**Hand-over note: visit to the precast concrete group**

Their automation team wants a water-jet gantry that cuts shapes and openings out of insulation boards for sandwich wall panels. Today this is done with hand saws, with dust and poor fits. They will build the machine themselves, one per line, three a year.

**Boards and cuts**
- Boards are 1,200 mm wide, up to 2,500 mm long and 40 to 120 mm thick.
- Cutting field at least 2,600 x 950 mm.
- Square edges and 45-degree mitres; no other angles.
- Cut edges within 1 mm of the drawing.
- Travel at 400 mm/s in both flat directions.
- The cutting head, with the pull of its hose, counts as 5 kg.

**Place and supplies**
- Floor space 4.5 x 2.1 m. Two people lay boards by hand, so the bed is at most 800 mm above the floor.
- It comes in complete, rolled lengthwise through a door 2,250 mm high and 2,100 mm wide. The crane that unloads it lifts 1,250 kg. The tank is dry then.
- Their pump gives pure water at 1,000 bar, 1.2 l/min, for a 0.3 mm jet. There is air at 6 bar.
- 230 V, with 800 W for the drives. Pump and cabinet stand apart.
- Used water leaves by a 50 mm hose.
- Spray and foam crumbs everywhere; one shift a day, with time for daily cleaning.
- If power or air fails, the jet shuts and the head stays where it is.

**Making and money**
- The group's workshop is a steel fabrication shop. It cannot mill anything longer than 2 m, and there is no money for moulds, patterns or dies.
- They aim at EUR 30,000 a machine for material, bought parts and shop hours, without pump and cabinet.

# The design

## What the boards and the door settle

The head is light, and the jet hardly pushes: 0.02 kg/s at about 450 m/s is 9 N. The loads come from moving the machine itself and from the water. I estimate the gantry at 290 kg, of which carriage, slide and head are about 55 kg.

The worst knock is a run into the end buffers at 400 mm/s: ½ x 290 x 0.4² = 23 J. Over 12 mm of squeeze that peaks near 2 x 23 / 0.012 = 3.8 kN. With the drive still pushing at its 1,220 N peak, it is about 1.2 + √(1.2² + 3.8²) = 5.2 kN.

## Moving the jet, not the board

| Choice | Taken | Rejected, and why |
|---|---|---|
| Layout | Gantry over a fixed board | Board on a moving table: 2,600 mm of table plus 2,600 mm of travel is 5.2 m, and the floor gives 4.5 m |
| Support | Beam on two rails | Arm from one side: carriage and beam put up to about 1,500 N m of roll on one narrow truck |
| Frame | The tank carries the rails | Separate frame and loose tank: a second structure to buy, weld and lift |
| Long guides | Steel wheels on square bar | Profile rails: they want milled seats, and a 3.8 m tank can't be milled here |
| Long drive | One motor, on the near side | Two 200 W motors have the same rated output, but add a reducer, a rack and a synchronised drive |
| Tilt | Air cylinder between two set screws | Servo axis: only two angles are wanted |

## A tank that is also the machine bed

The tank is 3,770 x 1,230 mm inside. Its 4 mm side walls fold outward into 180 mm rims, which carry the rails. Two end plates and two ribs of 5 mm sheet are its feet.

Up to the overflow the water is 390 mm deep and weighs 1.8 t. With stiffeners under the floor, the widest clear strip is 627 mm: 0.0038 x 627² / (2 x 4²) = 47 N/mm².

The timber skids hold the basin only at the two ribs. They are for transport. For work the basin stands on the floor on all four supports, and the bed is then 690 mm high. Four gratings lie side by side on ledges; for transport they are stowed on the tank floor.

## Keeping the gantry square from one side

The near truck is guided by four 19 mm cam followers on the flanks of its 40 mm rail, 727 mm apart along it. The far truck only rolls, so the rails needn't be exactly parallel.

Play of 0.1 mm at the followers becomes 0.1 x 1,227 / 727 = 0.17 mm at the far end of the cut. The followers are therefore eccentric and set without play. At peak drive force, with the carriage at the far side, the yaw alone loads them with about 1,220 x 0.77 / 0.727 = 1.3 kN.

A buffer knock above about 2.7 kN tips the gantry on its 600 mm wheelbase. Two hooks under the rack are to hold it down; they and the X stops have still to be worked out for the 5.2 kN.

The X pinion is pressed into the rack by two springs, since an unmilled rim won't hold a fixed tooth gap. At 1,220 N the teeth push apart with 1,220 x tan 20° = 444 N; the springs give 540 N.

## Force on each axis

| Axis | Needed | Rated drive | Limit |
|---|---|---|---|
| X | 290 kg at 1 m/s²: 290 N, plus drag | 1.27 x 28 x 0.94 / 0.036 = 929 N, rated 920 N | Reducer's 44 N m: 1,220 N at the rack; 1,300 N on a shaft good for 1,700 |
| Y | 55 kg at 2 m/s²: 110 N, plus drag | 0.64 x 28 x 0.94 / 0.036 = 468 N, rated 460 N | Capped at 990 N; 1,050 N on the same shaft |
| Z | 18 kg: 177 N | 0.64 x 2π x 0.9 / 0.005: 720 N | 2,160 N peak |
| Tilt | 5 kg x 95 mm: 4.7 N m | 691 mm² x 0.6 N/mm² x 50 mm = 20.7 N m, rated 20 N m | Weakest on the return stroke |

At 400 mm/s the 36-tooth, module 2 pinions turn at 106 rpm and the motors at 2,970 rpm.

## Beam, carriage and head

The beam is 200 x 200 x 8 mm tube. Under 550 N at mid-span it sags 0.004 mm, so bending doesn't settle its size. The 8 mm wall takes the M8 threads of the guide bars. Their seats are milled after welding, which a 1,590 mm beam allows.

Four 47 mm rollers run on the front bar's edges. The slide's weight tips the carriage forward; two rollers on the rear bar, 238 mm behind, hold it with 177 x 210 / 238 = 156 N. Four followers on the bars' faces stop it turning.

Z runs on two profile rails and a 16 x 5 ball screw. Its motor hangs inside the carriage. On top of this 565 mm screw, motor and bearing housing would reach 2,260 mm, over the door. A shorter screw would pass, but would still leave the motor high above the carriage.

From plumb to 45 degrees the nozzle tip drops 19 mm and moves 145 mm back, which the controller must allow for.

## Making three a year

| Pieces | Material | Process, and what it asks |
|---|---|---|
| Tank, trucks, carriage, covers | S235, 2 to 12 mm | Laser and brake, then welded: square bends, relief at corners |
| Beam, risers | S235 tube | Sawn; welded plates, dowelled joints |
| Column | S235 flat bar | Sawn, faced, drilled |
| Rails, guide bars | C45 bar | Sawn, drilled: plain sections |
| Wheels, axles | C45 | Turned; bearing seats in one chucking |
| Tilt and cylinder pins | Stainless 304 | Turned from bar |
| Drive plates, screw housing | Aluminium 6061 | Milled in two or three set-ups |
| Pinions | 16MnCr5 | Hobbed, hardened, bore ground |
| Hoods, pinion guards | PA12 | Powder printed: no mould |

Servos, reducers, racks, ball screw, cylinder, valves, nozzle and energy chains are bought. X and Y each have the same type of reducer and pinion.

## Lines in the wet

Most lines run in two energy chains of 75 mm radius, one behind the basin and one behind the beam. The 1,000 bar hose needs 60 mm. The X motor's cable hangs in a free loop along the near side.

Bearings are to be ordered with seals, felt wipers clear the rails, and the bare steel is wiped and oiled daily.

The jet valve is closed by a spring. Each of the three motors has a brake, and check valves lock the tilt cylinder.

## Assembly and service

Weld, test and paint the basin, then fit rails and rack. Lower the trucks on, add their hooks and end covers, dowel and bolt the risers and beam, push the carriage on from the front and close it behind with its apron. Set the column plumb before it is pinned.

The side followers are set from above with the truck's end covers off. A hatch reaches the X drive's screws, but the drive comes out only with the truck lifted.

## Check against the brief

| Target | Verdict |
|---|---|
| Field 2,600 x 950 mm | Met: 2,923 x 1,087 mm between limit switches |
| Boards 40 to 120 mm | Met for reach: 161 mm upright, 142 mm tilted; a 1,200 x 2,500 mm board fits the 1,220 x 3,740 mm bed. Cut quality to be tested |
| 45-degree mitres | Partly missed: only on edges across the basin, leaning one way. To ask the buyer: may boards be turned end for end for the other lean, and are mitres along the basin needed? Those take a head that also turns about the vertical, its reach, weight and price still to be worked out |
| Within 1 mm | To be tested, including rail sag between ribs and boards turned for a second mitre |
| 400 mm/s; 5 kg head | Met: X and Y motors at 2,970 of their 3,000 rpm; Z needs 177 N of its rated 720 N |
| Floor 4.5 x 2.1 m | Met as drawn, still without a guard: 4.03 x 1.82 m |
| Bed 800 mm | Met: 690 mm, off the skids |
| Door | Met: 2,015 mm high on skids, which leaves 235 mm for rollers; 1.82 m wide |
| 1,250 kg | Met: the parts add up to about 1,040 kg with the skids; to be weighed |
| 1,000 bar; 6 bar air; 50 mm drain hose | Met by the 50 mm hose tails and, at 1,000 bar, by coupling, jet valve and head. The pressure hose's rating and the jet valve's least air pressure have to be named |
| 230 V, 800 W | Not shown: 400 + 200 + 200 W is the motors' rated output, and losses come on top. The drives' input has to be worked out and capped |
| Spray, crumbs, one shift a day | Not shown: seals, wipers and daily cleaning help, but the motors' protection class has to be named and the bearings' life worked out |
| Head holds, jet shuts | Partly missed: X and Y have a 24 V brake, as Z has, since without one they would run down to rest and nothing would hold them there. Such brakes are made to hold, so how far the head still runs on from 400 mm/s, and whether brakes and reducers stand the stop, has to be worked out. Jet, Z and tilt are provided for, to be tested. If only the air fails, nothing stops X and Y: a pressure switch must be added |
| EUR 30,000 | Not costed: to be priced before release. Served by the tank as frame, wheels on bar, one X motor and the air tilt |

Weak spots that I accept:
- The jet can't part a 1,200 mm board across.
- It misses nearly 0.8 m at the bed's left end.
- The ball screw is longer than its stroke needs.

One I don't accept: the X motor's cable can touch the floor or catch on its tray brackets, and it carries 230 V in the wet. It must run in an energy chain of its own along the near side, whose width has to be worked out against the door.

The model that follows has neither this chain nor a head that turns about the vertical. Nor has it a guard between people and the jet or the moving gantry, which must be added within the floor space. The chain, the guard, the stop on the brakes, the buyer's answer on mitres and the other open points above hold up release.

design.py (build123d, millimetres) builds the pieces and their assembly, and ends with product, the parts list, where each made piece names the folder of its shop programs. Its other words: bodies: what moves as one, the first standing still; joins: how the copies of a body hold; joints: a tree, each at 0 in the pose drawn; stops: copies that meet at the end of a range; loops: pins that close a linkage; couples: gears, screws, belts and cables; springs: their two ends; cables: drawn only; order: each copy with the way it comes from, and how far; show: about six seconds of the product at work; yearly: how many are made in a year; spec: the ratings, loads, sizes and flows of such a product; drives: what moves each axis; tools: tool points with their payload; unit: two parts of one bought reducer or screw; tolerances: datums, sizes and fits that matter, by piece. Part 1 of 5:

FILE: design.py
"""Water-jet gantry that cuts insulation boards: welded basin, rack-driven X and Y, ball-screw Z, air-tilted tool holder."""
from functools import cache
from math import acos, atan2, cos, degrees, hypot, pi, radians, sin, tan

from build123d import *


UP, DOWN, LEFT, RIGHT, NEAR, FAR = (0, 0, 1), (0, 0, -1), (-1, 0, 0), (1, 0, 0), (0, -1, 0), (0, 1, 0)
BOTH = (-1, 1)

# ---- Standard sizes
PITCH = {3: 0.5, 4: 0.7, 5: 0.8, 6: 1, 8: 1.25, 10: 1.5, 12: 1.75}
CLEAR = {3: 3.4, 4: 4.5, 5: 5.5, 6: 6.6, 8: 9, 10: 11}
COUNTERBORE = {4: (8, 4.5), 5: (10, 5.5), 6: (11, 6.5), 8: (15, 9)}  # for ISO 4762: across, deep
ACROSS_FLATS = {4: 7, 6: 10, 8: 13, 10: 16, 12: 18}
SINK = 2.24  # ISO 10642 head, in diameters
BEND_R = {2: 2, 3: 3, 4: 4, 5: 5, 6: 8, 8: 10, 10: 12}  # inside radius by thickness
SLIP = 0.02  # off the shaft, where it slides into a seat
RUN = 0.05  # off the shaft, where it runs in a bush
WELD_PLAY = 0.8  # end play between welded lugs
SETTING = 3  # travel of a screw in its slot
LEAD_IN = 0.5  # chamfer at the mouth of a seat
EDGE_BREAK = 0.3
BEARING_BORE, BEARING_D, BEARING_W, BEARING_SHOULDER = 20, 47, 14, 28  # 6204
FOLLOWER_D, FOLLOWER_STUD, FOLLOWER_MID = 19, 8, 6  # cam follower KR19; its ring's middle from the shoulder
ECCENTRIC_D, ECCENTRIC_L = 11, 10  # KRE19; its collar is 0.5 off centre, and is drawn centred
SENSOR_M, SENSOR_L, SENSOR_GAP = 12, 60, 2  # inductive switch M12x1
GLAND_M, SOCKET_M, ESTOP_M, FINE = 16, 20, 22, 1.5
DOWEL_D, DOWEL_GRIP, DOWEL_LOOSE = 8, 7.98, 8.5
MODULE, TEETH, BACKLASH = 2, 36, 0.12
TOOTH_PITCH, PINION_R = pi * MODULE, MODULE * TEETH / 2
RACK_W, RACK_H, RACK_SCREW_PITCH = 24, 24, 258

# ---- Skids
RUNNER_L, RUNNER_W, RUNNER_H, RUNNER_Y = 3000, 70, 65, (300, 715)
BEARER_W, BEARER_H, BEARER_X = 60, 85, (-1232, -410, 410, 1232)
BEARER_L = RUNNER_Y[1] - RUNNER_Y[0] + RUNNER_W
STRAP_W, STRAP_H = 25, 12  # groove for a transport strap
SKID_X, SKID_H = -45, RUNNER_H + BEARER_H
COACH_D, COACH_L, COACH_PILOT = 8, 50, 5

# ---- Basin
BASIN_L, BASIN_W, BASIN_H = 3780, 1590, 705
WALL_T, PLATE_T, FLANGE_W, RELIEF = 4, 5, 60, 6
TANK_L, TANK_W, TANK_H, LIP_H = BASIN_L - 2 * PLATE_T, 1230, 515, 50
RIM_W, RIM_Z = (BASIN_W - TANK_W) / 2, SKID_H + BASIN_H
FLOOR_Z = RIM_Z - TANK_H
RIB_X = [s * 608 + FLANGE_W / 2 for s in BOTH]
ANCHOR_D, ANCHOR_IN, ANCHOR_Y = 11, 35, 715
TOP_CORNER_R = 20
LEDGE_W, LEDGE_T, LEDGE_DROP = 25, 3, 50
LEDGE_PLUG_D, LEDGE_PLUG_Z, LEDGE_PLUG_X = 8, 18, [500 * (k - 3.5) for k in range(8)]  # plug welds
# The cutting bed: four gratings lie side by side across the ledges for work, and are stowed on the tank's floor for transport, as drawn.
GRATING_L, GRATING_W, GRATING_H, GRATING_BAR, GRATING_CELLS, GRATINGS, GRATING_PLAY = 1220, 935, 35, 1.5, (24, 18), 4, 8
BED_Z = RIM_Z - LEDGE_DROP + GRATING_H
JOIST_W, JOIST_H, JOIST_T, JOIST_X = 60, 40, 3, (-1240, 0, 1240)
DRAIN_D, DRAIN_G, DRAIN_H, DRAIN_BORE = 66, 59.6, 28, 55  # Rp2 socket
DRAIN_AT, OVERFLOW_AT = (-400, 378), (-500, 755)  # in the left end plate; the overflow keeps the water under the float switch
FLOAT_Z = 625
EARTH_X = 1850
FRAME_ESTOP_IN, FRAME_ESTOP_Z = 35, 550  # on the far legs
RAIL_Y, RAIL_W = 690, 40
RAIL_TOP = RIM_Z + RAIL_W
RAIL_OVER = 15  # the master rail guides the side rollers through the buffers' stroke
RAIL_BOLT_X = [520 * (k - 3.5) for k in range(8)]
X_RACK_TEETH, X_RACK_GAP = 600, 6  # two butted lengths, drawn as one
X_RACK_SCREWS = [RACK_SCREW_PITCH * k for k in range(-7, 8)]
TRAY_X = [495 * (k - 3.5) for k in range(8)]
TRAY_T, TRAY_W, TRAY_ARM, TRAY_LEG, TRAY_TIP, TRAY_DROP, TRAY_HOLES, LIP_HOLE_DROP = 3, 56, 72, 42, 18, 7, 28, 33
BUFFER_D, BUFFER_L, BUFFER_M = 50, 45, 10
X_STOP_T, X_STOP_W, X_STOP_BASE, X_STOP_H, X_STOP_HOLE, X_STOP_HOLES, X_BUFFER_Z = 10, 60, 55, 100, 38, 36, 72
X_STOP_X = 1962
GUSSET_L, GUSSET_H, GUSSET_T, GUSSET_TOE, GUSSET_CORNER = 50, 42, 8, 8, 10  # under each X stop, on both sides of the end plate
CAM_L, CAM_W, CAM_HOLES, X_CAM_X, X_CAM_Y = 60, 20, 36, 1855, 775
PANEL_X, PANEL_LEG, PANEL_W, PANEL_H, PANEL_TAB, PANEL_PITCH, PANEL_ROW = -700, 85, 130, 125, 225, 35, 27
LUG_L, LUG_W, LUG_Z = 55, 60, 290  # the X motor's socket

# ---- Energy chains, behind the basin and behind the beam
CHAIN_W, CHAIN_H, CHAIN_R, CHAIN_PITCH, CHAIN_BAND, CHAIN_BAR, CHAIN_PLAY = 93, 35, 75, 46, 8, 5, 1  # 77 x 25 inside
CHAIN_STRAIGHT, LINK_L, LINK_SCREWS = {-1: 3, 1: 2}, 60, 40  # links of the lower and the upper run that stay straight over the whole travel
X_CHAIN_Y, X_CHAIN_FLOOR, X_CHAIN_BEND, X_CHAIN_ENDS = 872, 622, 0, (-201, -1570)  # the bend's centre; the fixed and the towed end
Y_CHAIN_X, Y_CHAIN_FLOOR, Y_CHAIN_BEND, Y_CHAIN_ENDS = -248, -94, -382, (1, 45)  # from the beam's centre
TROUGH_T, TROUGH_H = 2, 28
X_TROUGH, X_TROUGH_TOP = (-560, 1500), RIM_Z - 15
Y_TROUGH, Y_TROUGH_BACK, Y_TROUGH_SCREW_Z, Y_TROUGH_SCREWS = (-712, 795), 46, 36, range(-660, 741, 280)
TOW_T, TOW_TOP, TOW_KNEE = 4, 60, (120, -20)  # from the idler rail's top
TOW_BRACKET_T, TOW_BRACKET_W, TOW_BRACKET_H, TOW_BRACKET_SCREWS = 3, 50, 44, 26
DUMP_AT = (-470, 700)

# ---- Trucks, from the middle of a truck on its rail's top
GANTRY_X = -1417
TRUCK_L, TRUCK_H, TRUCK_T, TRUCK_LOW, TRUCK_BACK = 768, 170, 6, -7, 50
TRUCK_TOP = TRUCK_LOW + TRUCK_H
MASTER_W, IDLER_W = 185, 110
IDLER_SEAM = TRUCK_TOP - 42  # so narrow a channel can't be folded whole: its far wall is welded on
WHEEL_D, WHEEL_W, WHEEL_X = 150, 40, 300
WHEEL_SEAT = BEARING_D - 0.02  # 47 N7, a press fit: the outer rings turn under the load
CLIP_T, CLIP_GROOVE_D, CLIP_GROOVE_W = 1.75, 49.5, 1.85  # DIN 472, 47
CAP_D, CAP_T, CAP_PILOT, CAP_BORE_DEPTH, CAP_PCD, CAP_ANGLES = 86, 10, 40, 10, 66, (10, 130, 250)
AXLE_END = TRUCK_BACK - TRUCK_T + CAP_BORE_DEPTH - 1
END_T, END_INSET, END_LOW_SCREW, END_NOTCH_H = 3, 20, 26, 8
BULKHEAD_T, BULKHEAD_RIM = 8, 28
WHEEL_WINDOW, SPANNER_WINDOW, SPANNER_SILL = 52, 76, 18  # the side rollers are set and locked on the rail, with the end covers off
WIPER_W, WIPER_FLARE, WIPER_H, WIPER_PRESS = 40, 2, 12, 1
BAR_W, BAR_T, BAR_Z = 25, 12, 3
BAR_X = TRUCK_L / 2 - BULKHEAD_T - BAR_W / 2
SIDE_ROLLER_Y = (RAIL_W + FOLLOWER_D) / 2
HOOK_Y, HOOK_W, HOOK_REACH, HOOK_FINGER, HOOK_GAP, HOOK_TOP, HOOK_SCREWS = -46, 30, 12, 4, 1, 18, (-53, -68)  # it passes beside the X stop's foot
MOTOR_X, MOTOR_Y = 142, -(RAIL_W / 2 + RACK_W - MODULE + PINION_R)
WINDOW_X, WINDOW_W = (78, 184), 70
HATCH_L, HATCH_H, HATCH_Z, HATCH_RIM = 130, 70, 85, 15  # way to the drive's screws

# ---- Servos, reducers and pinions
SERVO_W, SERVO_PILOT, SERVO_PCD, SERVO_SHAFT, SERVO_SHAFT_L, SERVO_FLANGE = 60, 50, 70, 14, 30, 7  # 60 mm servo flange
X_SERVO_L, Y_SERVO_L, Z_SERVO_L, ENCODER_L = 195, 170, 170, 20
PLUG_OUT, PLUG_DROP, PLUG_L = 46, 50, 36
GEAR_RATIO, GEAR_D, GEAR_L, ADAPTER_L, GEAR_PILOT, GEAR_PILOT_H, GEAR_PCD, GEAR_THREAD = 28, 70, 58, 40, 52, 3, 62, 10  # output face of a size 70 planetary
GEAR_SHAFT, GEAR_SHAFT_L, GEAR_COLLAR, GEAR_WAY, KEY_W, KEY_TOP = 16, 35, 5, 40, 5, 10.3  # DIN 6885 key 5 x 5
PINION_W, PINION_HUB_D, PINION_HUB_L, PINION_RECESS_D, PINION_RECESS = 24, 30, 11, 24, 4.5
PINION_DROP = GEAR_COLLAR + PINION_HUB_L + PINION_W
END_WASHER_D, END_WASHER_T = 22, 2
MOUNT_T = 12  # plate under a reducer's face
GUARD_R, GUARD_T, GUARD_FLOOR, GUARD_LOW, GUARD_MOUTH, GUARD_LUG = 44.5, 4, 2, -41.5, 30, 6
X_GUARD_SCREWS, Y_GUARD_SCREWS = [(s * 45, 21) for s in BOTH], [(s * 16, -47) for s in BOTH]

# ---- Sprung X drive, from the reducer's face
DRIVE_Z = 7
DRIVE_L, DRIVE_W, DRIVE_H, DRIVE_BACK, DRIVE_EAR, DRIVE_NOSE, DRIVE_POCKET = 138, 80, 30, 40, 36, 40, GEAR_D + 1
GUIDE_X, GUIDE_Z, GUIDE_D, GUIDE_COLLAR_D, GUIDE_COLLAR, GUIDE_JOURNAL, GUIDE_THREAD, GUIDE_STUD = 55, 6, 10, 16, 4, 65, 22, 11
GUIDE_BUSH_D, GUIDE_BUSH_L, DRIVE_TRAVEL = 14, 16, 2  # it gives way by half the teeth's depth, so that they can't jump
DRIVE_FLOAT = 1  # clear of the collars, so that the springs press the pinion into the rack and it follows the rack's run-out
SPRING_D, SPRING_WIRE, SPRING_COILS, SPRING_L, SPRING_FREE = 20, 3, 5, 32, 40  # 540 N together, against the 440 N that push the teeth apart at the peak
SEAT_D, SEAT_T, SEAT_SLEEVE = 22, 4, 13.4
SUPPORT_W, SUPPORT_BOLTS, SUPPORT_LOW = 25, 50, -5
SHELF_L, SHELF_T, SHELF_WINDOW, SHELF_BOND = 110, 10, (76, 78), (0, 95)

# ---- Risers and beam
BEAM_X, BEAM_Y, BEAM_L, BEAM_W, BEAM_T, BEAM_R, BEAM_CAP_T = -1500, -25, 1590, 200, 8, 15, 5
PAD_L, PAD_T, PAD_BOLT_X, PAD_BOLT_IN, PAD_WAY = 250, 12, 108, 25, 70
RISER_L, RISER_H, RISER_T, RISER_R = 180, 100, 6, 12
WIDE_PAD, WIDE_RISER, WIDE_Y = 200, 180, -725
NARROW_PAD, NARROW_RISER, NARROW_Y = 130, 100, 695
RISER_Z = RAIL_TOP + TRUCK_TOP + 2 * PAD_T
BEAM_Z = RISER_Z + RISER_H + 2 * PAD_T + BEAM_W / 2
GUIDE_BAR_H, GUIDE_BAR_T, GUIDE_BAR_Z, GUIDE_BAR_L = 50, 20, -12, 1580
GUIDE_SEAT_H, GUIDE_SEAT_T = 40, 5  # both seats and the rack's backing are milled on the welded beam
GUIDE_BAR_SCREWS = [300 * (k - 2.5) for k in range(6)]
Y_PINION_X, BACKING_W = 48, 25
Y_RACK_X = Y_PINION_X - PINION_R + MODULE - RACK_W  # its back
Y_RACK_TEETH = 252
Y_RACK_SCREWS = [RACK_SCREW_PITCH * (k - 2.5) for k in range(6)]
Y_STOP_T, Y_STOP_W, Y_STOP_BASE, Y_STOP_H, Y_STOP_HOLES, Y_BUFFER_X, Y_STOP_Z = 6, 56, 66, 62, (28, 52), 36, -66
Y_STOP_Y = (-732, 801)  # each leg's far face
Y_CAM_Y, Y_CAM_Z = (-625, 662), 54
TRUNK_AT = (-775, 54)  # the X motor cable's gland in the beam's back
HAND_HOLE, HAND_HOLE_Y = 50, (-530, 610)  # in the beam's underside
ELBOW_R, ELBOW_DIP = 29, 45
CAP_WAYS, CAP_BOND = [(-66, 10), (-38, 45)], (-70, -55)  # glands and earth screw in the far cap

# ---- Carriage, from the beam's centre line
HEAD_Y = 85
SHELL_W, SHELL_T, SHELL_FRONT, SHELL_LOW, SHELL_TOP = 286, 8, 226, -93, 144
SHELL_EAR_X, SHELL_STEP_Z, SHELL_GAP = 28, 24, 4
TOP_T, TOP_HOLE, LEAD_HOLE, LEAD_HOLE_X = 10, 76, 22, -22
STOP_PAD_W, STOP_PAD_T = 40, 25  # meets the far buffer while the lowered head is still clear of the idler truck
ROLLER_Y, ROLLER_X = 100, 110
ROLLER_Z = [GUIDE_BAR_Z + s * (GUIDE_BAR_H + BEARING_D) / 2 for s in BOTH]
KEEPER_D, KEEPER_T, ROLLER_SHORT = 24, 2, 0.5  # ISO 7093 washer M8
BAR_FACE = BEAM_W / 2 + GUIDE_SEAT_T + GUIDE_BAR_T
FACE_TRACK = -17  # from the guide bar's middle: clear of its screws
FACE_ROLLER_X, FACE_ROLLER_Z = BAR_FACE + FOLLOWER_D / 2, GUIDE_BAR_Z + FACE_TRACK + FOLLOWER_MID
BRACKET_L, BRACKET_X = 80, BAR_FACE + 2
APRON_W, APRON_T, APRON_TAB, APRON_LOW, APRON_SCREW_Y, APRON_ROLLER_Y, APRON_SENSOR_Y, APRON_WAY_Z = 190, 20, 50, -62, 80, 80, 70, 119
APRON_NUT_ROOM, APRON_NOTCH, APRON_WAYS = 20, (33, 25), (18, 42, 66)
APRON_X = -BRACKET_X
EDGE_ROLLER_Z = [GUIDE_BAR_Z + s * (GUIDE_BAR_H + FOLLOWER_D) / 2 for s in BOTH]
Y_PLATE_L, Y_PLATE_W, Y_PLATE_SCREW, TOP_BOND, TOP_EARTH = 106, 96, 38, (196, 56), (-56, 82)
SCREW_X, SCREW_D, SCREW_LEAD, SCREW_L = 165, 16, 5, 565
THRUST_BORE, THRUST_D, THRUST_W, SCREW_THREAD_L, SCREW_END_D, SCREW_END_L = 10, 30, 14.3, 9.7, 8, 14  # bearing 3200
LANTERN_W, LANTERN_H, LANTERN_SCREW, LANTERN_LIP, LANTERN_LIP_H, LANTERN_ROOM = 64, 75, 23, 26, 17, 40
LANTERN_WINDOW, LANTERN_WINDOW_Z = 44, -39  # keys reach the lock nut's and the coupling's screws here, through a hand hole in the shell
LANTERN_HOLE = 7.5  # the lantern is lined up with the nut
COUPLING_D, COUPLING_L, COUPLING_Z, CLAMP_OUT, CLAMP_IN = 30, 35, 85, 10.5, 5
NUT_D, NUT_L, NUT_FLANGE_D, NUT_FLANGE_T, NUT_FLATS, NUT_PCD, NUT_ANGLES = 28, 42, 48, 10, 40, 38, (45, 90, 135, 225, 270, 315)  # DIN 69051
COLUMN_W, COLUMN_T, COLUMN_L, COLUMN_Z = 85, 20, 590, -116
COLUMN_SCREWS, COLUMN_DOWELS = (50, 110, 170, 230), (80, 200)
HOLDFAST_Z, HOLDFAST_W, HOLDFAST_L = 14, 18, 24  # for the tool lead, at the column's foot
Z_STOP_SCREW_Y, Z_STOP_SCREWS, Z_STOP_H, Z_STOP_T = 30, (492, 572), 112, 15
Z_RAIL_Y, Z_RAIL_W, Z_RAIL_L, Z_RAIL_SCREWS = 24, 15, 460, [20 + 60 * k for k in range(8)]  # size 15 profile rail
BLOCK_W, BLOCK_L, BLOCK_H, BLOCK_HOLES = 34, 61, 28, 26
Z_SENSOR_Y, Z_SENSOR_Z = -62, (-66, 76)
HIGH_BUMPER, LOW_BUMPER, LOW_BUMPER_Y = (15, 8, 4), (40, 30, 8), 50  # across, high, stud; the ball nut is 13 clear when the low ones touch
VALVE_AT, VALVE_L, VALVE_W, VALVE_T, VALVE_SCREWS, VALVE_LEAD = (166, 48), 80, 44, 18, 30, (0, -12)
VALVE_INLET, VALVE_PORTS, VALVE_LEAD_HOLE = -32, (0, 16, 32), 10  # to the jet valve, the cylinder's cap end and its rod end
HOSE_CLAMP_AT, HOSE_CLAMP_T, HOSE_CLAMP_DROP, HOSE_CLAMP_WAYS = (60, 134), 32, 14, (9, 23)
BOARD_L, BOARD_W, BOARD_T, BOARD_HOLES, BOARD_LIFT = 76, 68, 1.6, (68, 60), 15
HOOD_L, HOOD_W, HOOD_H, HOOD_T, HOOD_X, HOOD_WAY_X, HOOD_WAY_D = 116, 76, 42, 2, 16, 56, 22
HOOD_FLANGE, HOOD_FLANGE_T, HOOD_FOOT, HOOD_SCREWS = (138, 84), 4, 8, (130, 60)
GASKET_T, GASKET_FITTED = 3, 2  # the hood's feet leave it so thick
CARRIAGE_BOARD_AT = (36, 97)
TRUNK_PLUG, INPUT_PLUGS = (31, 0), [(6, 11.5 * (k - 1.5)) for k in range(4)]  # on the board
TILT_PLUG, TOOL_OUTPUT, VALVE_PLUG = (12.75, -28.5), (25, -28.5), (21.65, 28.5)
GROMMET_LIP, GROMMET_WALL, LEAD_CIRCLE = 1, 2, 14.6

# ---- Slide, from the cover's face at the tilt pin's height
SLIDE_T, SLIDE_W, SLIDE_LOW, SLIDE_TOP, WING_W, WING_Z = 12, 90, -33, 470, 144, (212, 380)
BLOCK_Z = (212, 437)
COVER_T, COVER_W, COVER_LOW, COVER_TOP, COVER_SIDE = 4, 210, 80, 492, 30
EAR_L, EAR_Z, EAR_R, EAR_CHAMFER = 160, (459, 514), 55, 12
COVER_BOLT_Y, COVER_BOLT_Z = 60, (231, 295)
HOSE_WAYS, HOSE_HOLE = ((56, 110), (71, 150), (86, 110), (86, 150)), 11  # to the jet valve, the cylinder's two ends and its switches
SLIDE_X, SLIDE_Z = SHELL_FRONT + COLUMN_T + BLOCK_H + SLIDE_T + COVER_T, -143
BRIDGE_L, BRIDGE_T, BRIDGE_Z = 90, 15, 467
BRIDGE_FRONT = SHELL_FRONT - 2 - SCREW_X
HIGH_BUMPER_X = BRIDGE_FRONT - 7
PIVOT_X, PIVOT_D, PIVOT_HEAD = 60, 16, 32
CHEEK_T, CHEEK_Y, CHEEK_NOSE, CHEEK_TOP, CHEEK_R = 8, 33, 42, 42, 20
TILT, TILT_STOP, TILT_STOP_W, TILT_STOP_T, TILT_STOP_H = 45, 28, 20, 20, 80
TILT_SCREW_Z = (32, -24)  # these screws set the jet plumb and to the mitre
HUB_D, HUB_BUSH_D, HUB_BUSH_L, HUB_FLANGE_D, HUB_FLANGE_T = 32, 20, 16, 26, 2
HUB_L = 2 * (CHEEK_Y - HUB_FLANGE_T) - WELD_PLAY
LEVER_T, LEVER_EYE, LEVER_EYE_R, LEVER_FOOT = 10, (38, 58), 15, 48
TOOL_X, TOOL_RING_D, TOOL_RING_T, TOOL_BORE, TOOL_SCREWS, TOOL_NECK = 95, 96, 12, 32, 50, 50
NOZZLE_L, NOZZLE_FLANGE, NOZZLE_INLET = 160, 6, 32  # the jet has its 3 mm stand-off on boards from 20 to 160 thick
JET_VALVE_D, JET_VALVE_L, JET_ACTUATOR, JET_PILOT = 26, 62, (44, 28), (0, 32, 53)
CYL_Y, CYL_AT, CYL_PIN, CYL_EYE_W = 23, (32, 347), 10, 26  # ISO 15552, bore 32
CYL_W, CYL_BORE, CYL_STROKE, CYL_EYE, CYL_CAP, CYL_BODY, CYL_NOSE, CYL_ROD = 47, 32, 80, 22, 26, 174, 18, 12
CYL_PORT_G, CHECK_L, CYL_SWITCH_Z = 9.7, 18, (-93, -143)  # G1/8; the switches see the piston with the head upright and tilted
PILOT_Z, PILOT_D, PILOT_L, PILOT_SPLAY = 9, 7, 18, 35  # a check valve's pilot port and the branch off its inlet, push-in for 4 mm tube
CLEVIS_T, CLEVIS_Z = 8, (-18, 26)
ROD_END_L, ROD_END_W, ROD_END_D, ROD_ENGAGED = 43, 14, 28, 15
CYL_RUN = (PIVOT_X + LEVER_EYE[0] - CYL_AT[0], CYL_AT[1] - LEVER_EYE[1])
CYL_LEAN, CYL_REACH = degrees(atan2(*CYL_RUN)), hypot(*CYL_RUN)


# ---- Features
def at(x=0, y=0, z=0, way=UP):
    """A place whose z axis points that way: a screw's head, or a hole's mouth, looks along it."""
    return Location(Plane((x, y, z), x_dir=FAR if way in (LEFT, RIGHT) else RIGHT, z_dir=way))


def circle_of(pcd, angles):
    return [(pcd / 2 * cos(radians(a)), pcd / 2 * sin(radians(a))) for a in angles]


def corners(half_x, half_y):
    return [(i * half_x, j * half_y) for i in BOTH for j in BOTH]


SERVO_SCREWS, GEAR_SCREWS = circle_of(SERVO_PCD, range(45, 360, 90)), circle_of(GEAR_PCD, range(45, 360, 90))


def outline(points, plane=Plane.XY):
    """A face through points (u, v), or (u, v, r) where the corner is rounded."""
    face = Face(Wire.make_polygon([p[:2] for p in points]))
    for u, v, r in (p for p in points if len(p) == 3):
        face = face.fillet_2d(r, [min(face.vertices(), key=lambda c: hypot(c.X - u, c.Y - v))])
    return plane * (face if face.normal_at().Z > 0 else -face)


def folded(path, t, plane):
    """The section of a sheet t thick that lies on the right of path and is bent square at its corners."""
    runs = [Vector(b[0] - a[0], b[1] - a[1]).normalized() for a, b in zip(path, path[1:])]
    one, other = [], []
    for p, a, b in zip(path, [None, *runs], [*runs, None]):
        shift = sum((Vector(w.Y, -w.X) * t for w in (a, b) if w is not None), Vector())
        radii = ((), ()) if a is None or b is None else ((BEND_R[t],), (BEND_R[t] + t,))[:: 1 if a.cross(b).Z > 0 else -1]
        one.append((*p, *radii[0]))
        other.append((p[0] + shift.X, p[1] + shift.Y, *radii[1]))
    return outline(one + other[::-1], plane)


def block(x, y, z, mode=Mode.ADD):
    with Locations((min(x), min(y), min(z))):
        Box(abs(x[1] - x[0]), abs(y[1] - y[0]), abs(z[1] - z[0]), align=Align.MIN, mode=mode)


def turn(profile, mode=Mode.ADD):
    revolve(outline(profile, Plane.XZ), Axis.Z, mode=mode)


def rod(d, z0, z1, mode=Mode.ADD):
    with Locations((0, 0, (z0 + z1) / 2)):
        Cylinder(d / 2, abs(z1 - z0), mode=mode)


def hexagon(flats, z0, z1, mode=Mode.ADD):
    extrude(outline(circle_of(flats / cos(pi / 6), range(0, 360, 60)), Plane.XY.offset(z0)), z1 - z0, mode=mode)


def square(w, r, z0, z1, mode=Mode.ADD):
    extrude(outline([(x, y, r) for x, y in ((-w / 2, -w / 2), (w / 2, -w / 2), (w / 2, w / 2), (-w / 2, w / 2))], Plane.XY.offset(z0)), z1 - z0, mode=mode)


def cut(places, profile):
    with Locations(*[p if isinstance(p, Location) else at(*p) for p in places]):
        add(Solid.revolve(outline([(0, 0), *profile], Plane.XZ), 360, Axis.Z), mode=Mode.SUBTRACT)


def drill(places, d, depth):
    cut(places, [(d / 2, 0), (d / 2, -depth), (0, -depth)])


def seat(places, d, depth):
    """A reamed or bored hole with its lead-in."""
    cut(places, [(d / 2 + LEAD_IN, 0), (d / 2, -LEAD_IN), (d / 2, -depth), (0, -depth)])


def blind_thread(m, depth):
    """Radius and depth along a tapped hole: the drill goes three pitches deeper, and ends in its point."""
    core, end = (m - PITCH[m]) / 2, depth + 3 * PITCH[m]
    return [(m / 2, 0), (m / 2, -depth), (core, -depth), (core, -end), (0, -end - core * tan(radians(31)))]


def tap_blind(places, m, depth):
    cut(places, blind_thread(m, depth))


def countersink(places, m, depth):
    cut(places, [(SINK * m / 2, 0), (CLEAR[m] / 2, (CLEAR[m] - SINK * m) / 2), (CLEAR[m] / 2, -depth), (0, -depth)])


def counterbore(places, m, depth, sunk=None):
    d, sunk = COUNTERBORE[m][0], sunk or COUNTERBORE[m][1]
    cut(places, [(d / 2, 0), (d / 2, -sunk), (CLEAR[m] / 2, -sunk), (CLEAR[m] / 2, -depth), (0, -depth)])


def break_edges(sheet, size, where=lambda middle: True):
    """Chamfers a sheet's outline on both sides; size 0 leaves it square, as it comes off the laser."""
    if not size:
        return
    skin, beside = list(sheet.faces().sort_by(SortBy.AREA)[-2:]), {}
    for face in sheet.faces():
        for edge in face.edges():
            beside.setdefault(edge, []).append(face)
    for face in skin:
        skin += [f for e in face.outer_wire().edges() for f in beside[e] if f not in skin and f.normal_at(e.center()).dot(face.normal_at(e.center())) > 0.999]
    chamfer([e for face in skin for e in face.outer_wire().edges() if any(f not in skin for f in beside[e]) and where(e.center())], size)


# ---- Skids
def make_skid_runner():
    with BuildPart() as p:
        block((-RUNNER_L / 2, RUNNER_L / 2), (-RUNNER_W / 2, RUNNER_W / 2), (0, RUNNER_H))
        drill([(x - ANCHOR_IN - SKID_X, 0, RUNNER_H) for x in RIB_X], COACH_PILOT, RUNNER_H)
    return p.part


def make_skid_bearer():
    with BuildPart() as p:
        block((-BEARER_W / 2, BEARER_W / 2), (-BEARER_L / 2, BEARER_L / 2), (0, BEARER_H))
        block((-STRAP_W / 2, STRAP_W / 2), (-BEARER_L / 2, BEARER_L / 2), (0, STRAP_H), Mode.SUBTRACT)
    return p.part


# ---- Basin
def make_side_wall(edge=EDGE_BREAK):
    with BuildPart() as p:
        extrude(folded([(0, -TANK_H), (0, 0), (RIM_W, 0), (RIM_W, -LIP_H)], WALL_T, Plane.YZ), TANK_L / 2, both=True)
        break_edges(p, edge)
        drill([(x, RAIL_Y - TANK_W / 2, 0) for x in RAIL_BOLT_X], CLEAR[10], WALL_T)
        drill([(s * X_CAM_X + k * CAM_HOLES / 2, X_CAM_Y - TANK_W / 2, 0) for s in BOTH for k in BOTH], CLEAR[6], WALL_T)
        drill([at(x + s * TRAY_HOLES / 2, RIM_W, -LIP_HOLE_DROP, FAR) for x in TRAY_X for s in BOTH], CLEAR[6], WALL_T)
        drill([at(-EARTH_X, RIM_W, -LIP_HOLE_DROP, FAR)], CLEAR[10], WALL_T)
    return p.part


def make_tank_floor():
    with BuildPart() as p:
        block((-TANK_L / 2, TANK_L / 2), (-TANK_W / 2, TANK_W / 2), (0, WALL_T))
    return p.part


def side_flanges(z0, z1):
    """The legs' upright edges, folded back from a plate whose face lies at x = 0."""
    half = BASIN_W / 2
    extrude(folded([(-FLANGE_W, half), (0, half), (0, -half), (-FLANGE_W, -half)], PLATE_T, Plane.XY.offset(z0)), z1 - z0)


def frame_estop(side):
    return at(-FRAME_ESTOP_IN, side * BASIN_W / 2, FRAME_ESTOP_Z, (0, side, 0))


def end_plate(left, edge):
    half, bend, out = BASIN_W / 2, PLATE_T + BEND_R[PLATE_T], FLANGE_W
    low, high = bend + RELIEF, BASIN_H - LIP_H - 1
    with BuildPart() as p:
        extrude(folded([(out, 0), (-PLATE_T, 0), (-PLATE_T, BASIN_H), (out, BASIN_H)], PLATE_T, Plane.XZ), half, both=True)
        fillet(p.edges().filter_by(Axis.Z).group_by(Axis.X)[-1].group_by(Axis.Z)[-1], TOP_CORNER_R)
        for s in BOTH:
            block((-PLATE_T, 0), (s * (half - bend - 3), s * half), (low - RELIEF + 1, high + RELIEF), Mode.SUBTRACT)
        side_flanges(low, high)
        break_edges(p, edge)
        drill([(ANCHOR_IN, s * ANCHOR_Y, PLATE_T) for s in BOTH], ANCHOR_D, PLATE_T)
        if edge:
            chamfer([rim for rim in p.edges() if rim.is_closed], edge)
        drill([(X_STOP_X - X_STOP_HOLE - BASIN_L / 2, s * RAIL_Y + k * X_STOP_HOLES / 2, BASIN_H) for s in BOTH for k in BOTH], CLEAR[8], PLATE_T)
        drill([frame_estop(-1 if left else 1)], ESTOP_M, PLATE_T)
        if left:
            drill([at(0, 0, FLOAT_Z, RIGHT)], GLAND_M, PLATE_T)
            drill([at(0, -y, z - SKID_H, RIGHT) for y, z in (DRAIN_AT, OVERFLOW_AT)], DRAIN_BORE, PLATE_T)
    return p.part


def make_right_end_plate(edge=EDGE_BREAK):
    return end_plate(False, edge)


def make_left_end_plate(edge=EDGE_BREAK):
    return end_plate(True, edge)


def make_stop_gusset():
    l, h, toe, corner = GUSSET_L, GUSSET_H, GUSSET_TOE, GUSSET_CORNER
    with BuildPart() as p:
        extrude(outline([(corner, 0), (l, 0), (l, -toe), (toe, -h), (0, -h), (0, -corner)], Plane.XZ), GUSSET_T / 2, both=True)
    return p.part


def make_rib(edge=EDGE_BREAK):
    half, bend, tank = BASIN_W / 2, PLATE_T + BEND_R[PLATE_T], TANK_W / 2 + WALL_T
    top, floor, foot = BASIN_H - WALL_T, BASIN_H - TANK_H, half - bend - RELIEF
    with BuildPart() as p:
        side_flanges(0, BASIN_H - LIP_H - 1)
        block((-PLATE_T, 0), (bend - half, half - bend), (bend, top))
        block((-PLATE_T, 0), (bend - half, half - bend), (0, bend), Mode.SUBTRACT)
        extrude(folded([(0, 2 * bend), (0, 0), (-FLANGE_W, 0)], PLATE_T, Plane.XZ), foot, both=True)
        notch = [(tank, floor), (tank, top - RELIEF), (tank + RELIEF, top)]
        extrude(outline(notch + [(-y, z) for y, z in notch[::-1]], Plane.YZ), -PLATE_T, mode=Mode.SUBTRACT)
        break_edges(p, edge, lambda middle: middle.X < -bend)  # the flanges; the web is welded
        drill([(-ANCHOR_IN, s * y, PLATE_T) for s in BOTH for y in RUNNER_Y], ANCHOR_D, PLATE_T)
    return p.part


def make_floor_joist():
    with BuildPart() as p:
        w, t = JOIST_W / 2, JOIST_T
        extrude(outline([(-w, 0), (w, 0), (w, JOIST_H), (w - t, JOIST_H), (w - t, t), (t - w, t), (t - w, JOIST_H), (-w, JOIST_H)], Plane.YZ), TANK_W / 2 - JOIST_W, both=True)
    return p.part


def angle_bar(length):
    w, t = LEDGE_W, LEDGE_T
    extrude(outline([(0, 0), (w, 0), (w, t), (t, t), (t, w), (0, w)], Plane.YZ), length / 2, both=True)


def make_ledge():
    with BuildPart() as p:
        angle_bar(TANK_L - 2)
        drill([at(x, LEDGE_T, LEDGE_PLUG_Z, FAR) for x in LEDGE_PLUG_X], LEDGE_PLUG_D, LEDGE_T)
    return p.part


def rail(with_rack):
    half = BASIN_L / 2 + (RAIL_OVER if with_rack else 0)
    with BuildPart() as p:
        block((-half, half), (-RAIL_W / 2, RAIL_W / 2), (0, RAIL_W))
        countersink([(x, 0, RAIL_W) for x in RAIL_BOLT_X], 10, RAIL_W)
        if with_rack:
            tap_blind([at(x, -RAIL_W / 2, X_RACK_GAP + RACK_H / 2, NEAR) for x in X_RACK_SCREWS], 6, 9)
    return p.part


def make_master_rail():
    return rail(True)


def make_idler_rail():
    return rail(False)


def make_tray_bracket():
    with BuildPart() as p:
        path = [(0, -TRAY_LEG), (0, 0), (TRAY_ARM, 0), (TRAY_ARM, TRAY_TIP - TRAY_T)]
        extrude(folded(path, TRAY_T, Plane.YZ), TRAY_W / 2, both=True)
        drill([at(s * TRAY_HOLES / 2, TRAY_T, TRAY_DROP - LIP_HOLE_DROP, FAR) for s in BOTH], CLEAR[6], TRAY_T)
    return p.part


def stop_bracket(t, width, base, height, holes, buffer_z):
    """An angle whose heel lies at the origin; the base runs toward -x."""
    with BuildPart() as p:
        extrude(folded([(0, height), (0, 0), (-base, 0)], t, Plane.XZ), width / 2, both=True)
        fillet(p.edges().filter_by(Axis.X).group_by(Axis.Z)[-1], 10)
        drill([(x, y, t) for x, y in holes], CLEAR[8], t)
        drill([at(0, 0, buffer_z, RIGHT)], CLEAR[BUFFER_M], t)
    return p.part


X_STOP_SCREWS = [(-X_STOP_HOLE, s * X_STOP_HOLES / 2) for s in BOTH]
Y_STOP_SCREWS = [(-Y_STOP_HOLES[1], s * Y_STOP_HOLES[0] / 2) for s in BOTH]


def make_x_stop():
    return stop_bracket(X_STOP_T, X_STOP_W, X_STOP_BASE, X_STOP_H, X_STOP_SCREWS, X_BUFFER_Z)


def make_y_stop():
    return stop_bracket(Y_STOP_T, Y_STOP_W, Y_STOP_BASE, Y_STOP_H, Y_STOP_SCREWS, Y_BUFFER_X)


def make_switch_cam():
    with BuildPart() as p:
        block((-CAM_L / 2, CAM_L / 2), (-CAM_W / 2, CAM_W / 2), (0, CAM_W))
        countersink([(s * CAM_HOLES / 2, 0, CAM_W) for s in BOTH], 6, CAM_W)
    return p.part


def lip_screws(x, sheet):
    """A pair of screws through a sheet on the far lip."""
    return [at(x + s * TRAY_HOLES / 2, BASIN_W / 2 + sheet, RIM_Z - LIP_HOLE_DROP, FAR) for s in BOTH]


PANEL = Pos(PANEL_X, BASIN_W / 2, X_CHAIN_FLOOR)
PANEL_SOCKETS = [at(0, X_CHAIN_Y - BASIN_W / 2 + PANEL_PITCH * i, PANEL_ROW + PANEL_PITCH * j, LEFT) for i in (-1, 0, 1) for j in range(3)]
PANEL_SCREWS = lip_screws(TRAY_X[2], WALL_T)


def make_socket_panel():
    """The sockets look along the basin, under the rim's level and under the chain's upper run."""
    with BuildPart() as p:
        extrude(folded([(-PANEL_LEG, WALL_T), (0, WALL_T), (0, PANEL_W)], WALL_T, Plane.XY), PANEL_H)
        block((-PANEL_LEG, -2 * WALL_T), (0, WALL_T), (PANEL_H, PANEL_TAB))
        drill(PANEL_SOCKETS, SOCKET_M, WALL_T)
        drill([PANEL.inverse() * screw for screw in PANEL_SCREWS], CLEAR[6], WALL_T)
    return p.part


def make_socket_lug():
    with BuildPart() as p:
        extrude(outline([(0, -LUG_W / 2), (0, LUG_W / 2), (-LUG_L, LUG_W / 2, 10), (-LUG_L, -LUG_W / 2, 10)]), PLATE_T)
        drill([(-LUG_W / 2, 0, PLATE_T)], SOCKET_M, PLATE_T)
    return p.part


# ---- Ways for the energy chains
CHAIN_SIDE, CHAIN_TOP = CHAIN_W / 2 + CHAIN_PLAY, 2 * CHAIN_R + CHAIN_H
X_TROUGH_AT, Y_TROUGH_AT = Pos(0, BASIN_W / 2, X_CHAIN_FLOOR), Pos(-BEAM_W / 2, 0, Y_CHAIN_FLOOR)
X_TROUGH_SCREWS = [screw for x in TRAY_X[3:7] for screw in lip_screws(x, TROUGH_T)]
DUMP_FIXINGS = [at(DUMP_AT[0] + s * VALVE_SCREWS / 2, BASIN_W / 2 + TROUGH_T, DUMP_AT[1], FAR) for s in BOTH]
TOW_X, TOW_BRACKET_Y = X_CHAIN_ENDS[1] - LINK_L / 2 - GANTRY_X, Y_CHAIN_ENDS[1] + LINK_L / 2 + BEAM_Y - HEAD_Y
TOW_BRACKET_FIXINGS = [(s * TOW_BRACKET_SCREWS / 2, TOW_BRACKET_H - 12) for s in BOTH]


def make_chain_tray(edge=EDGE_BREAK):
    middle = X_CHAIN_Y - BASIN_W / 2
    with BuildPart() as p:
        path = [(TROUGH_T, X_TROUGH_TOP - X_CHAIN_FLOOR), (TROUGH_T, 0), (middle + CHAIN_SIDE, 0), (middle + CHAIN_SIDE, TROUGH_H)]
        extrude(folded(path, TROUGH_T, Plane.YZ.offset(X_TROUGH[0])), X_TROUGH[1] - X_TROUGH[0], dir=RIGHT)
        break_edges(p, edge)
        drill([X_TROUGH_AT.inverse() * screw for screw in X_TROUGH_SCREWS], CLEAR[6], TROUGH_T)
        drill([X_TROUGH_AT.inverse() * screw for screw in DUMP_FIXINGS], CLEAR[4], TROUGH_T)
        drill([(X_CHAIN_ENDS[0] - LINK_L / 2, middle + s * LINK_SCREWS / 2, 0) for s in BOTH], CLEAR[6], TROUGH_T)
    return p.part


def make_cable_trough(edge=EDGE_BREAK):
    middle = Y_CHAIN_X + BEAM_W / 2
    with BuildPart() as p:
        path = [(middle - CHAIN_SIDE, TROUGH_H), (middle - CHAIN_SIDE, 0), (-TROUGH_T, 0), (-TROUGH_T, Y_TROUGH_BACK)]
        extrude(folded(path, TROUGH_T, Plane.XZ.offset(-Y_TROUGH[0])), Y_TROUGH[1] - Y_TROUGH[0], dir=FAR)
        break_edges(p, edge)
        drill([at(0, y, Y_TROUGH_SCREW_Z, RIGHT) for y in Y_TROUGH_SCREWS], CLEAR[6], TROUGH_T)
        drill([(middle + s * LINK_SCREWS / 2, Y_CHAIN_ENDS[0] + LINK_L / 2, 0) for s in BOTH], CLEAR[6], TROUGH_T)
    return p.part


X_GUIDE_ANGLE, Y_GUIDE_ANGLE = (X_CHAIN_ENDS[0] + 5, X_TROUGH[1] - 5), (Y_TROUGH[0] + 5, Y_CHAIN_ENDS[0] - 5)


def make_x_chain_guide():
    with BuildPart() as p:
        angle_bar(X_GUIDE_ANGLE[1] - X_GUIDE_ANGLE[0])
    return p.part


def make_y_chain_guide():
    with BuildPart() as p:
        angle_bar(Y_GUIDE_ANGLE[1] - Y_GUIDE_ANGLE[0])
    return p.part


def make_tow_arm():
    (y, z), low, middle = TOW_KNEE, X_CHAIN_FLOOR + CHAIN_TOP - RAIL_TOP, X_CHAIN_Y - RAIL_Y
    with BuildPart() as p:
        extrude(folded([(middle + CHAIN_W / 2, low), (y, low), (y, z), (TRUCK_BACK, z), (TRUCK_BACK, TOW_TOP)], TOW_T, Plane.YZ), LINK_L / 2, both=True)
        drill([(0, middle + s * LINK_SCREWS / 2, low + TOW_T) for s in BOTH], CLEAR[6], TOW_T)
    return p.part


def make_tow_bracket():
    """The origin lies on the apron's back, level with the chain's top."""
    middle = Y_CHAIN_X - APRON_X + APRON_T
    with BuildPart() as p:
        extrude(folded([(0, TOW_BRACKET_H), (0, 0), (middle - CHAIN_W / 2, 0)], TOW_BRACKET_T, Plane.XZ), TOW_BRACKET_W / 2, both=True)
        drill([at(0, y, z, RIGHT) for y, z in TOW_BRACKET_FIXINGS], CLEAR[6], TOW_BRACKET_T)
        drill([(middle + s * LINK_SCREWS / 2, 0, TOW_BRACKET_T) for s in BOTH], CLEAR[6], TOW_BRACKET_T)
    return p.part


# ---- Trucks
CAP_SCREWS = circle_of(CAP_PCD, CAP_ANGLES)
RISER_X = BEAM_X - GANTRY_X
HATCH = at(MOTOR_X, TRUCK_BACK, HATCH_Z, FAR)
HATCH_SCREWS = corners((HATCH_L + HATCH_RIM) / 2, (HATCH_H + HATCH_RIM) / 2)


def cap_places(width):
    """Where the axle caps lie on a truck's near and far wall."""
    return [[at(s * WHEEL_X, y, WHEEL_D / 2, way) for s in BOTH] for y, way in ((TRUCK_BACK - width, NEAR), (TRUCK_BACK, FAR))]


def cap_seats(seats):
    drill(seats, CAP_PILOT, TRUCK_T)
    drill([place * Pos(x, y) for place in seats for x, y in CAP_SCREWS], 6, TRUCK_T)


def truck_housing(width, far_low, edge):
    near = TRUCK_BACK - width
    with BuildPart() as p:
        extrude(folded([(near, TRUCK_LOW), (near, TRUCK_TOP), (TRUCK_BACK, TRUCK_TOP), (TRUCK_BACK, far_low)], TRUCK_T, Plane.YZ), TRUCK_L / 2, both=True)
        break_edges(p, edge, lambda middle: abs(middle.Z - IDLER_SEAM) > edge)
        cap_seats(sum(cap_places(width), []))
        if width == MASTER_W:
            drill([(RISER_X, WIDE_Y + RAIL_Y, TRUCK_TOP)], PAD_WAY, TRUCK_T)
            with BuildSketch(Plane.XY.offset(TRUCK_TOP)), Locations((sum(WINDOW_X) / 2, MOTOR_Y - DRIVE_TRAVEL / 2)):
                RectangleRounded(WINDOW_X[1] - WINDOW_X[0], WINDOW_W, 8)
            extrude(amount=-TRUCK_T, mode=Mode.SUBTRACT)
            with BuildSketch(Plane(HATCH)):
                RectangleRounded(HATCH_L, HATCH_H, 8)
            extrude(amount=-TRUCK_T, mode=Mode.SUBTRACT)
            drill([HATCH * Pos(x, y) for x, y in HATCH_SCREWS], 5, TRUCK_T)
    return p.part


def make_master_housing(edge=EDGE_BREAK):
    return truck_housing(MASTER_W, TRUCK_LOW, edge)


def make_hatch_cover():
    with BuildPart() as p:
        with BuildSketch():
            RectangleRounded(HATCH_L + 2 * HATCH_RIM, HATCH_H + 2 * HATCH_RIM, 6)
        extrude(amount=END_T)
        drill([(x, y, END_T) for x, y in HATCH_SCREWS], CLEAR[5], END_T)
    return p.part


def make_idler_housing(edge=EDGE_BREAK):
    return truck_housing(IDLER_W, IDLER_SEAM, edge)


def make_idler_back_plate(edge=EDGE_BREAK):
    with BuildPart() as p:
        block((-TRUCK_L / 2, TRUCK_L / 2), (TRUCK_BACK - TRUCK_T, TRUCK_BACK), (TRUCK_LOW, IDLER_SEAM))
        break_edges(p, edge, lambda middle: abs(middle.Z - IDLER_SEAM) > edge)
        cap_seats(cap_places(IDLER_W)[1])
    return p.part


def end_screws(width):
    near = TRUCK_BACK - width + END_INSET
    return [(near, END_LOW_SCREW), (near, TRUCK_TOP - END_INSET), (TRUCK_BACK - END_INSET, TRUCK_TOP - END_INSET)]


def wiper_edge(play=0):
    w = WIPER_W / 2 + play
    return [(-w, BAR_Z), (-w - WIPER_FLARE, WIPER_H), (w + WIPER_FLARE, WIPER_H), (w, BAR_Z)]

def bulkhead(width):
    near, far, top, c = TRUCK_BACK - width + TRUCK_T, TRUCK_BACK - TRUCK_T, TRUCK_TOP - TRUCK_T, BEND_R[TRUCK_T]
    hook = HOOK_Y - HOOK_W - 0.5
    foot = [(hook, TRUCK_LOW), (hook, HOOK_TOP + 0.5), (HOOK_Y + 0.5, HOOK_TOP + 0.5), (HOOK_Y + 0.5, BAR_Z)] if width == MASTER_W else [(-RAIL_W / 2 - 10, TRUCK_LOW), (-RAIL_W / 2 - 10, BAR_Z)]
    sill, head, wheel, spanner = HOOK_TOP + END_INSET, top - BULKHEAD_RIM, WHEEL_WINDOW / 2, SPANNER_WINDOW / 2
    if width == MASTER_W:
        window = [(-spanner, SPANNER_SILL, 3), (spanner, SPANNER_SILL, 3), (spanner, head, 12), (near + BULKHEAD_RIM, head, 12), (near + BULKHEAD_RIM, sill, 12), (-spanner, sill, 3)]
    else:
        window = [(-wheel, sill, 6), (wheel, sill, 6), (wheel, head, 6), (-wheel, head, 6)]
    with BuildPart() as p:
        extrude(outline([(near, TRUCK_LOW), *foot, *wiper_edge(), (far, BAR_Z), (far, top - c), (far - c, top), (near + c, top), (near, top - c)], Plane.YZ), BULKHEAD_T / 2, both=True)
        extrude(outline(window, Plane.YZ), BULKHEAD_T, both=True, mode=Mode.SUBTRACT)
        drill([at(BULKHEAD_T / 2, y, z, RIGHT) for y, z in end_screws(width)], 5, BULKHEAD_T)
    return p.part


def make_master_bulkhead():
    return bulkhead(MASTER_W)


def make_idler_bulkhead():
    return bulkhead(IDLER_W)


def end_cover(width, notch):
    near, r = TRUCK_BACK - width, BEND_R[TRUCK_T] + TRUCK_T
    with BuildPart() as p:
        extrude(outline([(near, TRUCK_LOW, 3), (notch, TRUCK_LOW), (notch, END_NOTCH_H), (TRUCK_BACK, END_NOTCH_H, 3), (TRUCK_BACK, TRUCK_TOP, r), (near, TRUCK_TOP, r)], Plane.YZ), END_T / 2, both=True)
        drill([at(END_T / 2, y, z, RIGHT) for y, z in end_screws(width)], CLEAR[5], END_T)
    return p.part


def make_master_end_cover():
    return end_cover(MASTER_W, HOOK_Y)


def make_idler_end_cover():
    return end_cover(IDLER_W, -RAIL_W / 2 - 10)


def make_wiper():
    with BuildPart() as p:
        extrude(outline([(-WIPER_W / 2, -WIPER_PRESS), *wiper_edge(), (WIPER_W / 2, -WIPER_PRESS)], Plane.YZ), BULKHEAD_T / 2, both=True)
    return p.part


def cross_bar(width):
    with BuildPart() as p:
        block((-BAR_W / 2, BAR_W / 2), (TRUCK_BACK - width + TRUCK_T, TRUCK_BACK - TRUCK_T), (-BAR_T / 2, BAR_T / 2))
        if width == MASTER_W:
            drill([(0, s * SIDE_ROLLER_Y, BAR_T / 2) for s in BOTH], ECCENTRIC_D, BAR_T)
            drill([(0, RAIL_Y - X_CAM_Y, BAR_T / 2)], SENSOR_M, BAR_T)
            tap_blind([at(BAR_W / 2, y, 0, RIGHT) for y in HOOK_SCREWS], 5, 11)
    return p.part


def make_roller_bar():
    return cross_bar(MASTER_W)


def make_tie_bar():
    return cross_bar(IDLER_W)


def make_hook():
    top = X_RACK_GAP - RAIL_W - HOOK_GAP
    with BuildPart() as p:
        reach, back = HOOK_Y + HOOK_REACH, HOOK_Y - HOOK_W
        extrude(outline([(HOOK_Y, HOOK_TOP), (back, HOOK_TOP), (back, 0), (HOOK_Y - 12, top - HOOK_FINGER, 3), (reach, top - HOOK_FINGER), (reach, top), (HOOK_Y, top, 1)], Plane.YZ), BULKHEAD_T / 2, both=True)
        countersink([at(BULKHEAD_T / 2, y, BAR_Z + BAR_T / 2, RIGHT) for y in HOOK_SCREWS], 5, BULKHEAD_T)
    return p.part


def make_rear_hook():
    with BuildPart() as p:
        add(make_hook().mirror(Plane.YZ))
    return p.part


def make_wheel():
    r, w, bore, shoulder = WHEEL_D / 2, WHEEL_W / 2, WHEEL_SEAT / 2, BEARING_D / 2 - 3
    with BuildPart() as p:
        turn([(shoulder, -w), (r - 2, -w), (r, 2 - w), (r, w - 2), (r - 2, w), (bore + 1, w), (bore, w - 1), (bore, -BEARING_W), (shoulder, -BEARING_W)])
        rod(CLIP_GROOVE_D, BEARING_W, BEARING_W + CLIP_GROOVE_W, Mode.SUBTRACT)
    return p.part


def axle_profile(width):
    r, body, start = (BEARING_BORE - SLIP) / 2, BEARING_SHOULDER / 2, TRUCK_BACK - width + TRUCK_T
    end = start - CAP_BORE_DEPTH + 1
    return [(r - 1, end), (r, end + 1), (r, start + 1), (body - 0.5, start + 1), (body, start + 1.5), (body, -BEARING_W), (r, -BEARING_W), (r, AXLE_END - 1), (r - 1, AXLE_END)]


def axle(width):
    profile = axle_profile(width)
    with BuildPart() as p:
        turn([(0, profile[0][1]), *profile, (0, AXLE_END)])
        tap_blind([(0, 0, AXLE_END)], 10, 21)
    return p.part


def make_master_axle():
    return axle(MASTER_W)


def make_idler_axle():
    return axle(IDLER_W)


def sleeve(outside, bore, length):
    with BuildPart() as p:
        rod(outside, 0, length)
        rod(bore, 0, length, Mode.SUBTRACT)
    return p.part


AXLE_SPACER = (BEARING_SHOULDER, BEARING_BORE + 0.5, TRUCK_BACK - TRUCK_T - BEARING_W)


def make_axle_spacer():
    return sleeve(*AXLE_SPACER)


def axle_cap(clamping):
    r, pilot, bore, floor = CAP_D / 2, CAP_PILOT / 2 - 0.15, BEARING_BORE / 2, CAP_BORE_DEPTH - TRUCK_T
    with BuildPart() as p:
        turn([(0, CAP_T), (r - 1.5, CAP_T), (r, CAP_T - 1.5), (r, 0), (pilot, 0), (pilot, 1 - TRUCK_T), (pilot - 1, -TRUCK_T), (bore + 0.5, -TRUCK_T), (bore, 0.5 - TRUCK_T), (bore, floor), (0, floor)])
        countersink([(x, y, CAP_T) for x, y in CAP_SCREWS], 6, CAP_T)
        if clamping:
            drill([(0, 0, CAP_T)], CLEAR[10], CAP_T)
    return p.part


def make_blind_cap():
    return axle_cap(False)


def make_clamp_cap():
    return axle_cap(True)


# ---- Sprung X drive
SUPPORT_Y = DRIVE_BACK + DRIVE_FLOAT + GUIDE_COLLAR + SUPPORT_W / 2


def make_drive_shelf():
    with BuildPart() as p:
        block((-SHELF_L / 2, SHELF_L / 2), (TRUCK_BACK - MASTER_W + TRUCK_T - MOTOR_Y, TRUCK_BACK - TRUCK_T - MOTOR_Y), (0, SHELF_T))
        with BuildSketch(), Locations((0, -DRIVE_TRAVEL / 2)):
            RectangleRounded(*SHELF_WINDOW, 5)
        extrude(amount=SHELF_T, mode=Mode.SUBTRACT)
        with BuildSketch(), Locations(*[(s * SUPPORT_BOLTS / 2, SUPPORT_Y) for s in BOTH]):
            SlotCenterToCenter(SETTING, CLEAR[8], rotation=90)
        extrude(amount=SHELF_T, mode=Mode.SUBTRACT)
        drill([(*SHELF_BOND, SHELF_T)], 5, SHELF_T)
    return p.part


def make_drive_support():
    with BuildPart() as p:
        block((-DRIVE_L / 2, DRIVE_L / 2), (-SUPPORT_W / 2, SUPPORT_W / 2), (0, SUPPORT_W))
        tap_blind([(s * SUPPORT_BOLTS / 2, 0, SUPPORT_W) for s in BOTH], 8, 12)
        seat([at(s * GUIDE_X, -SUPPORT_W / 2, GUIDE_Z - SUPPORT_LOW, NEAR) for s in BOTH], GUIDE_D, SUPPORT_W)
    return p.part
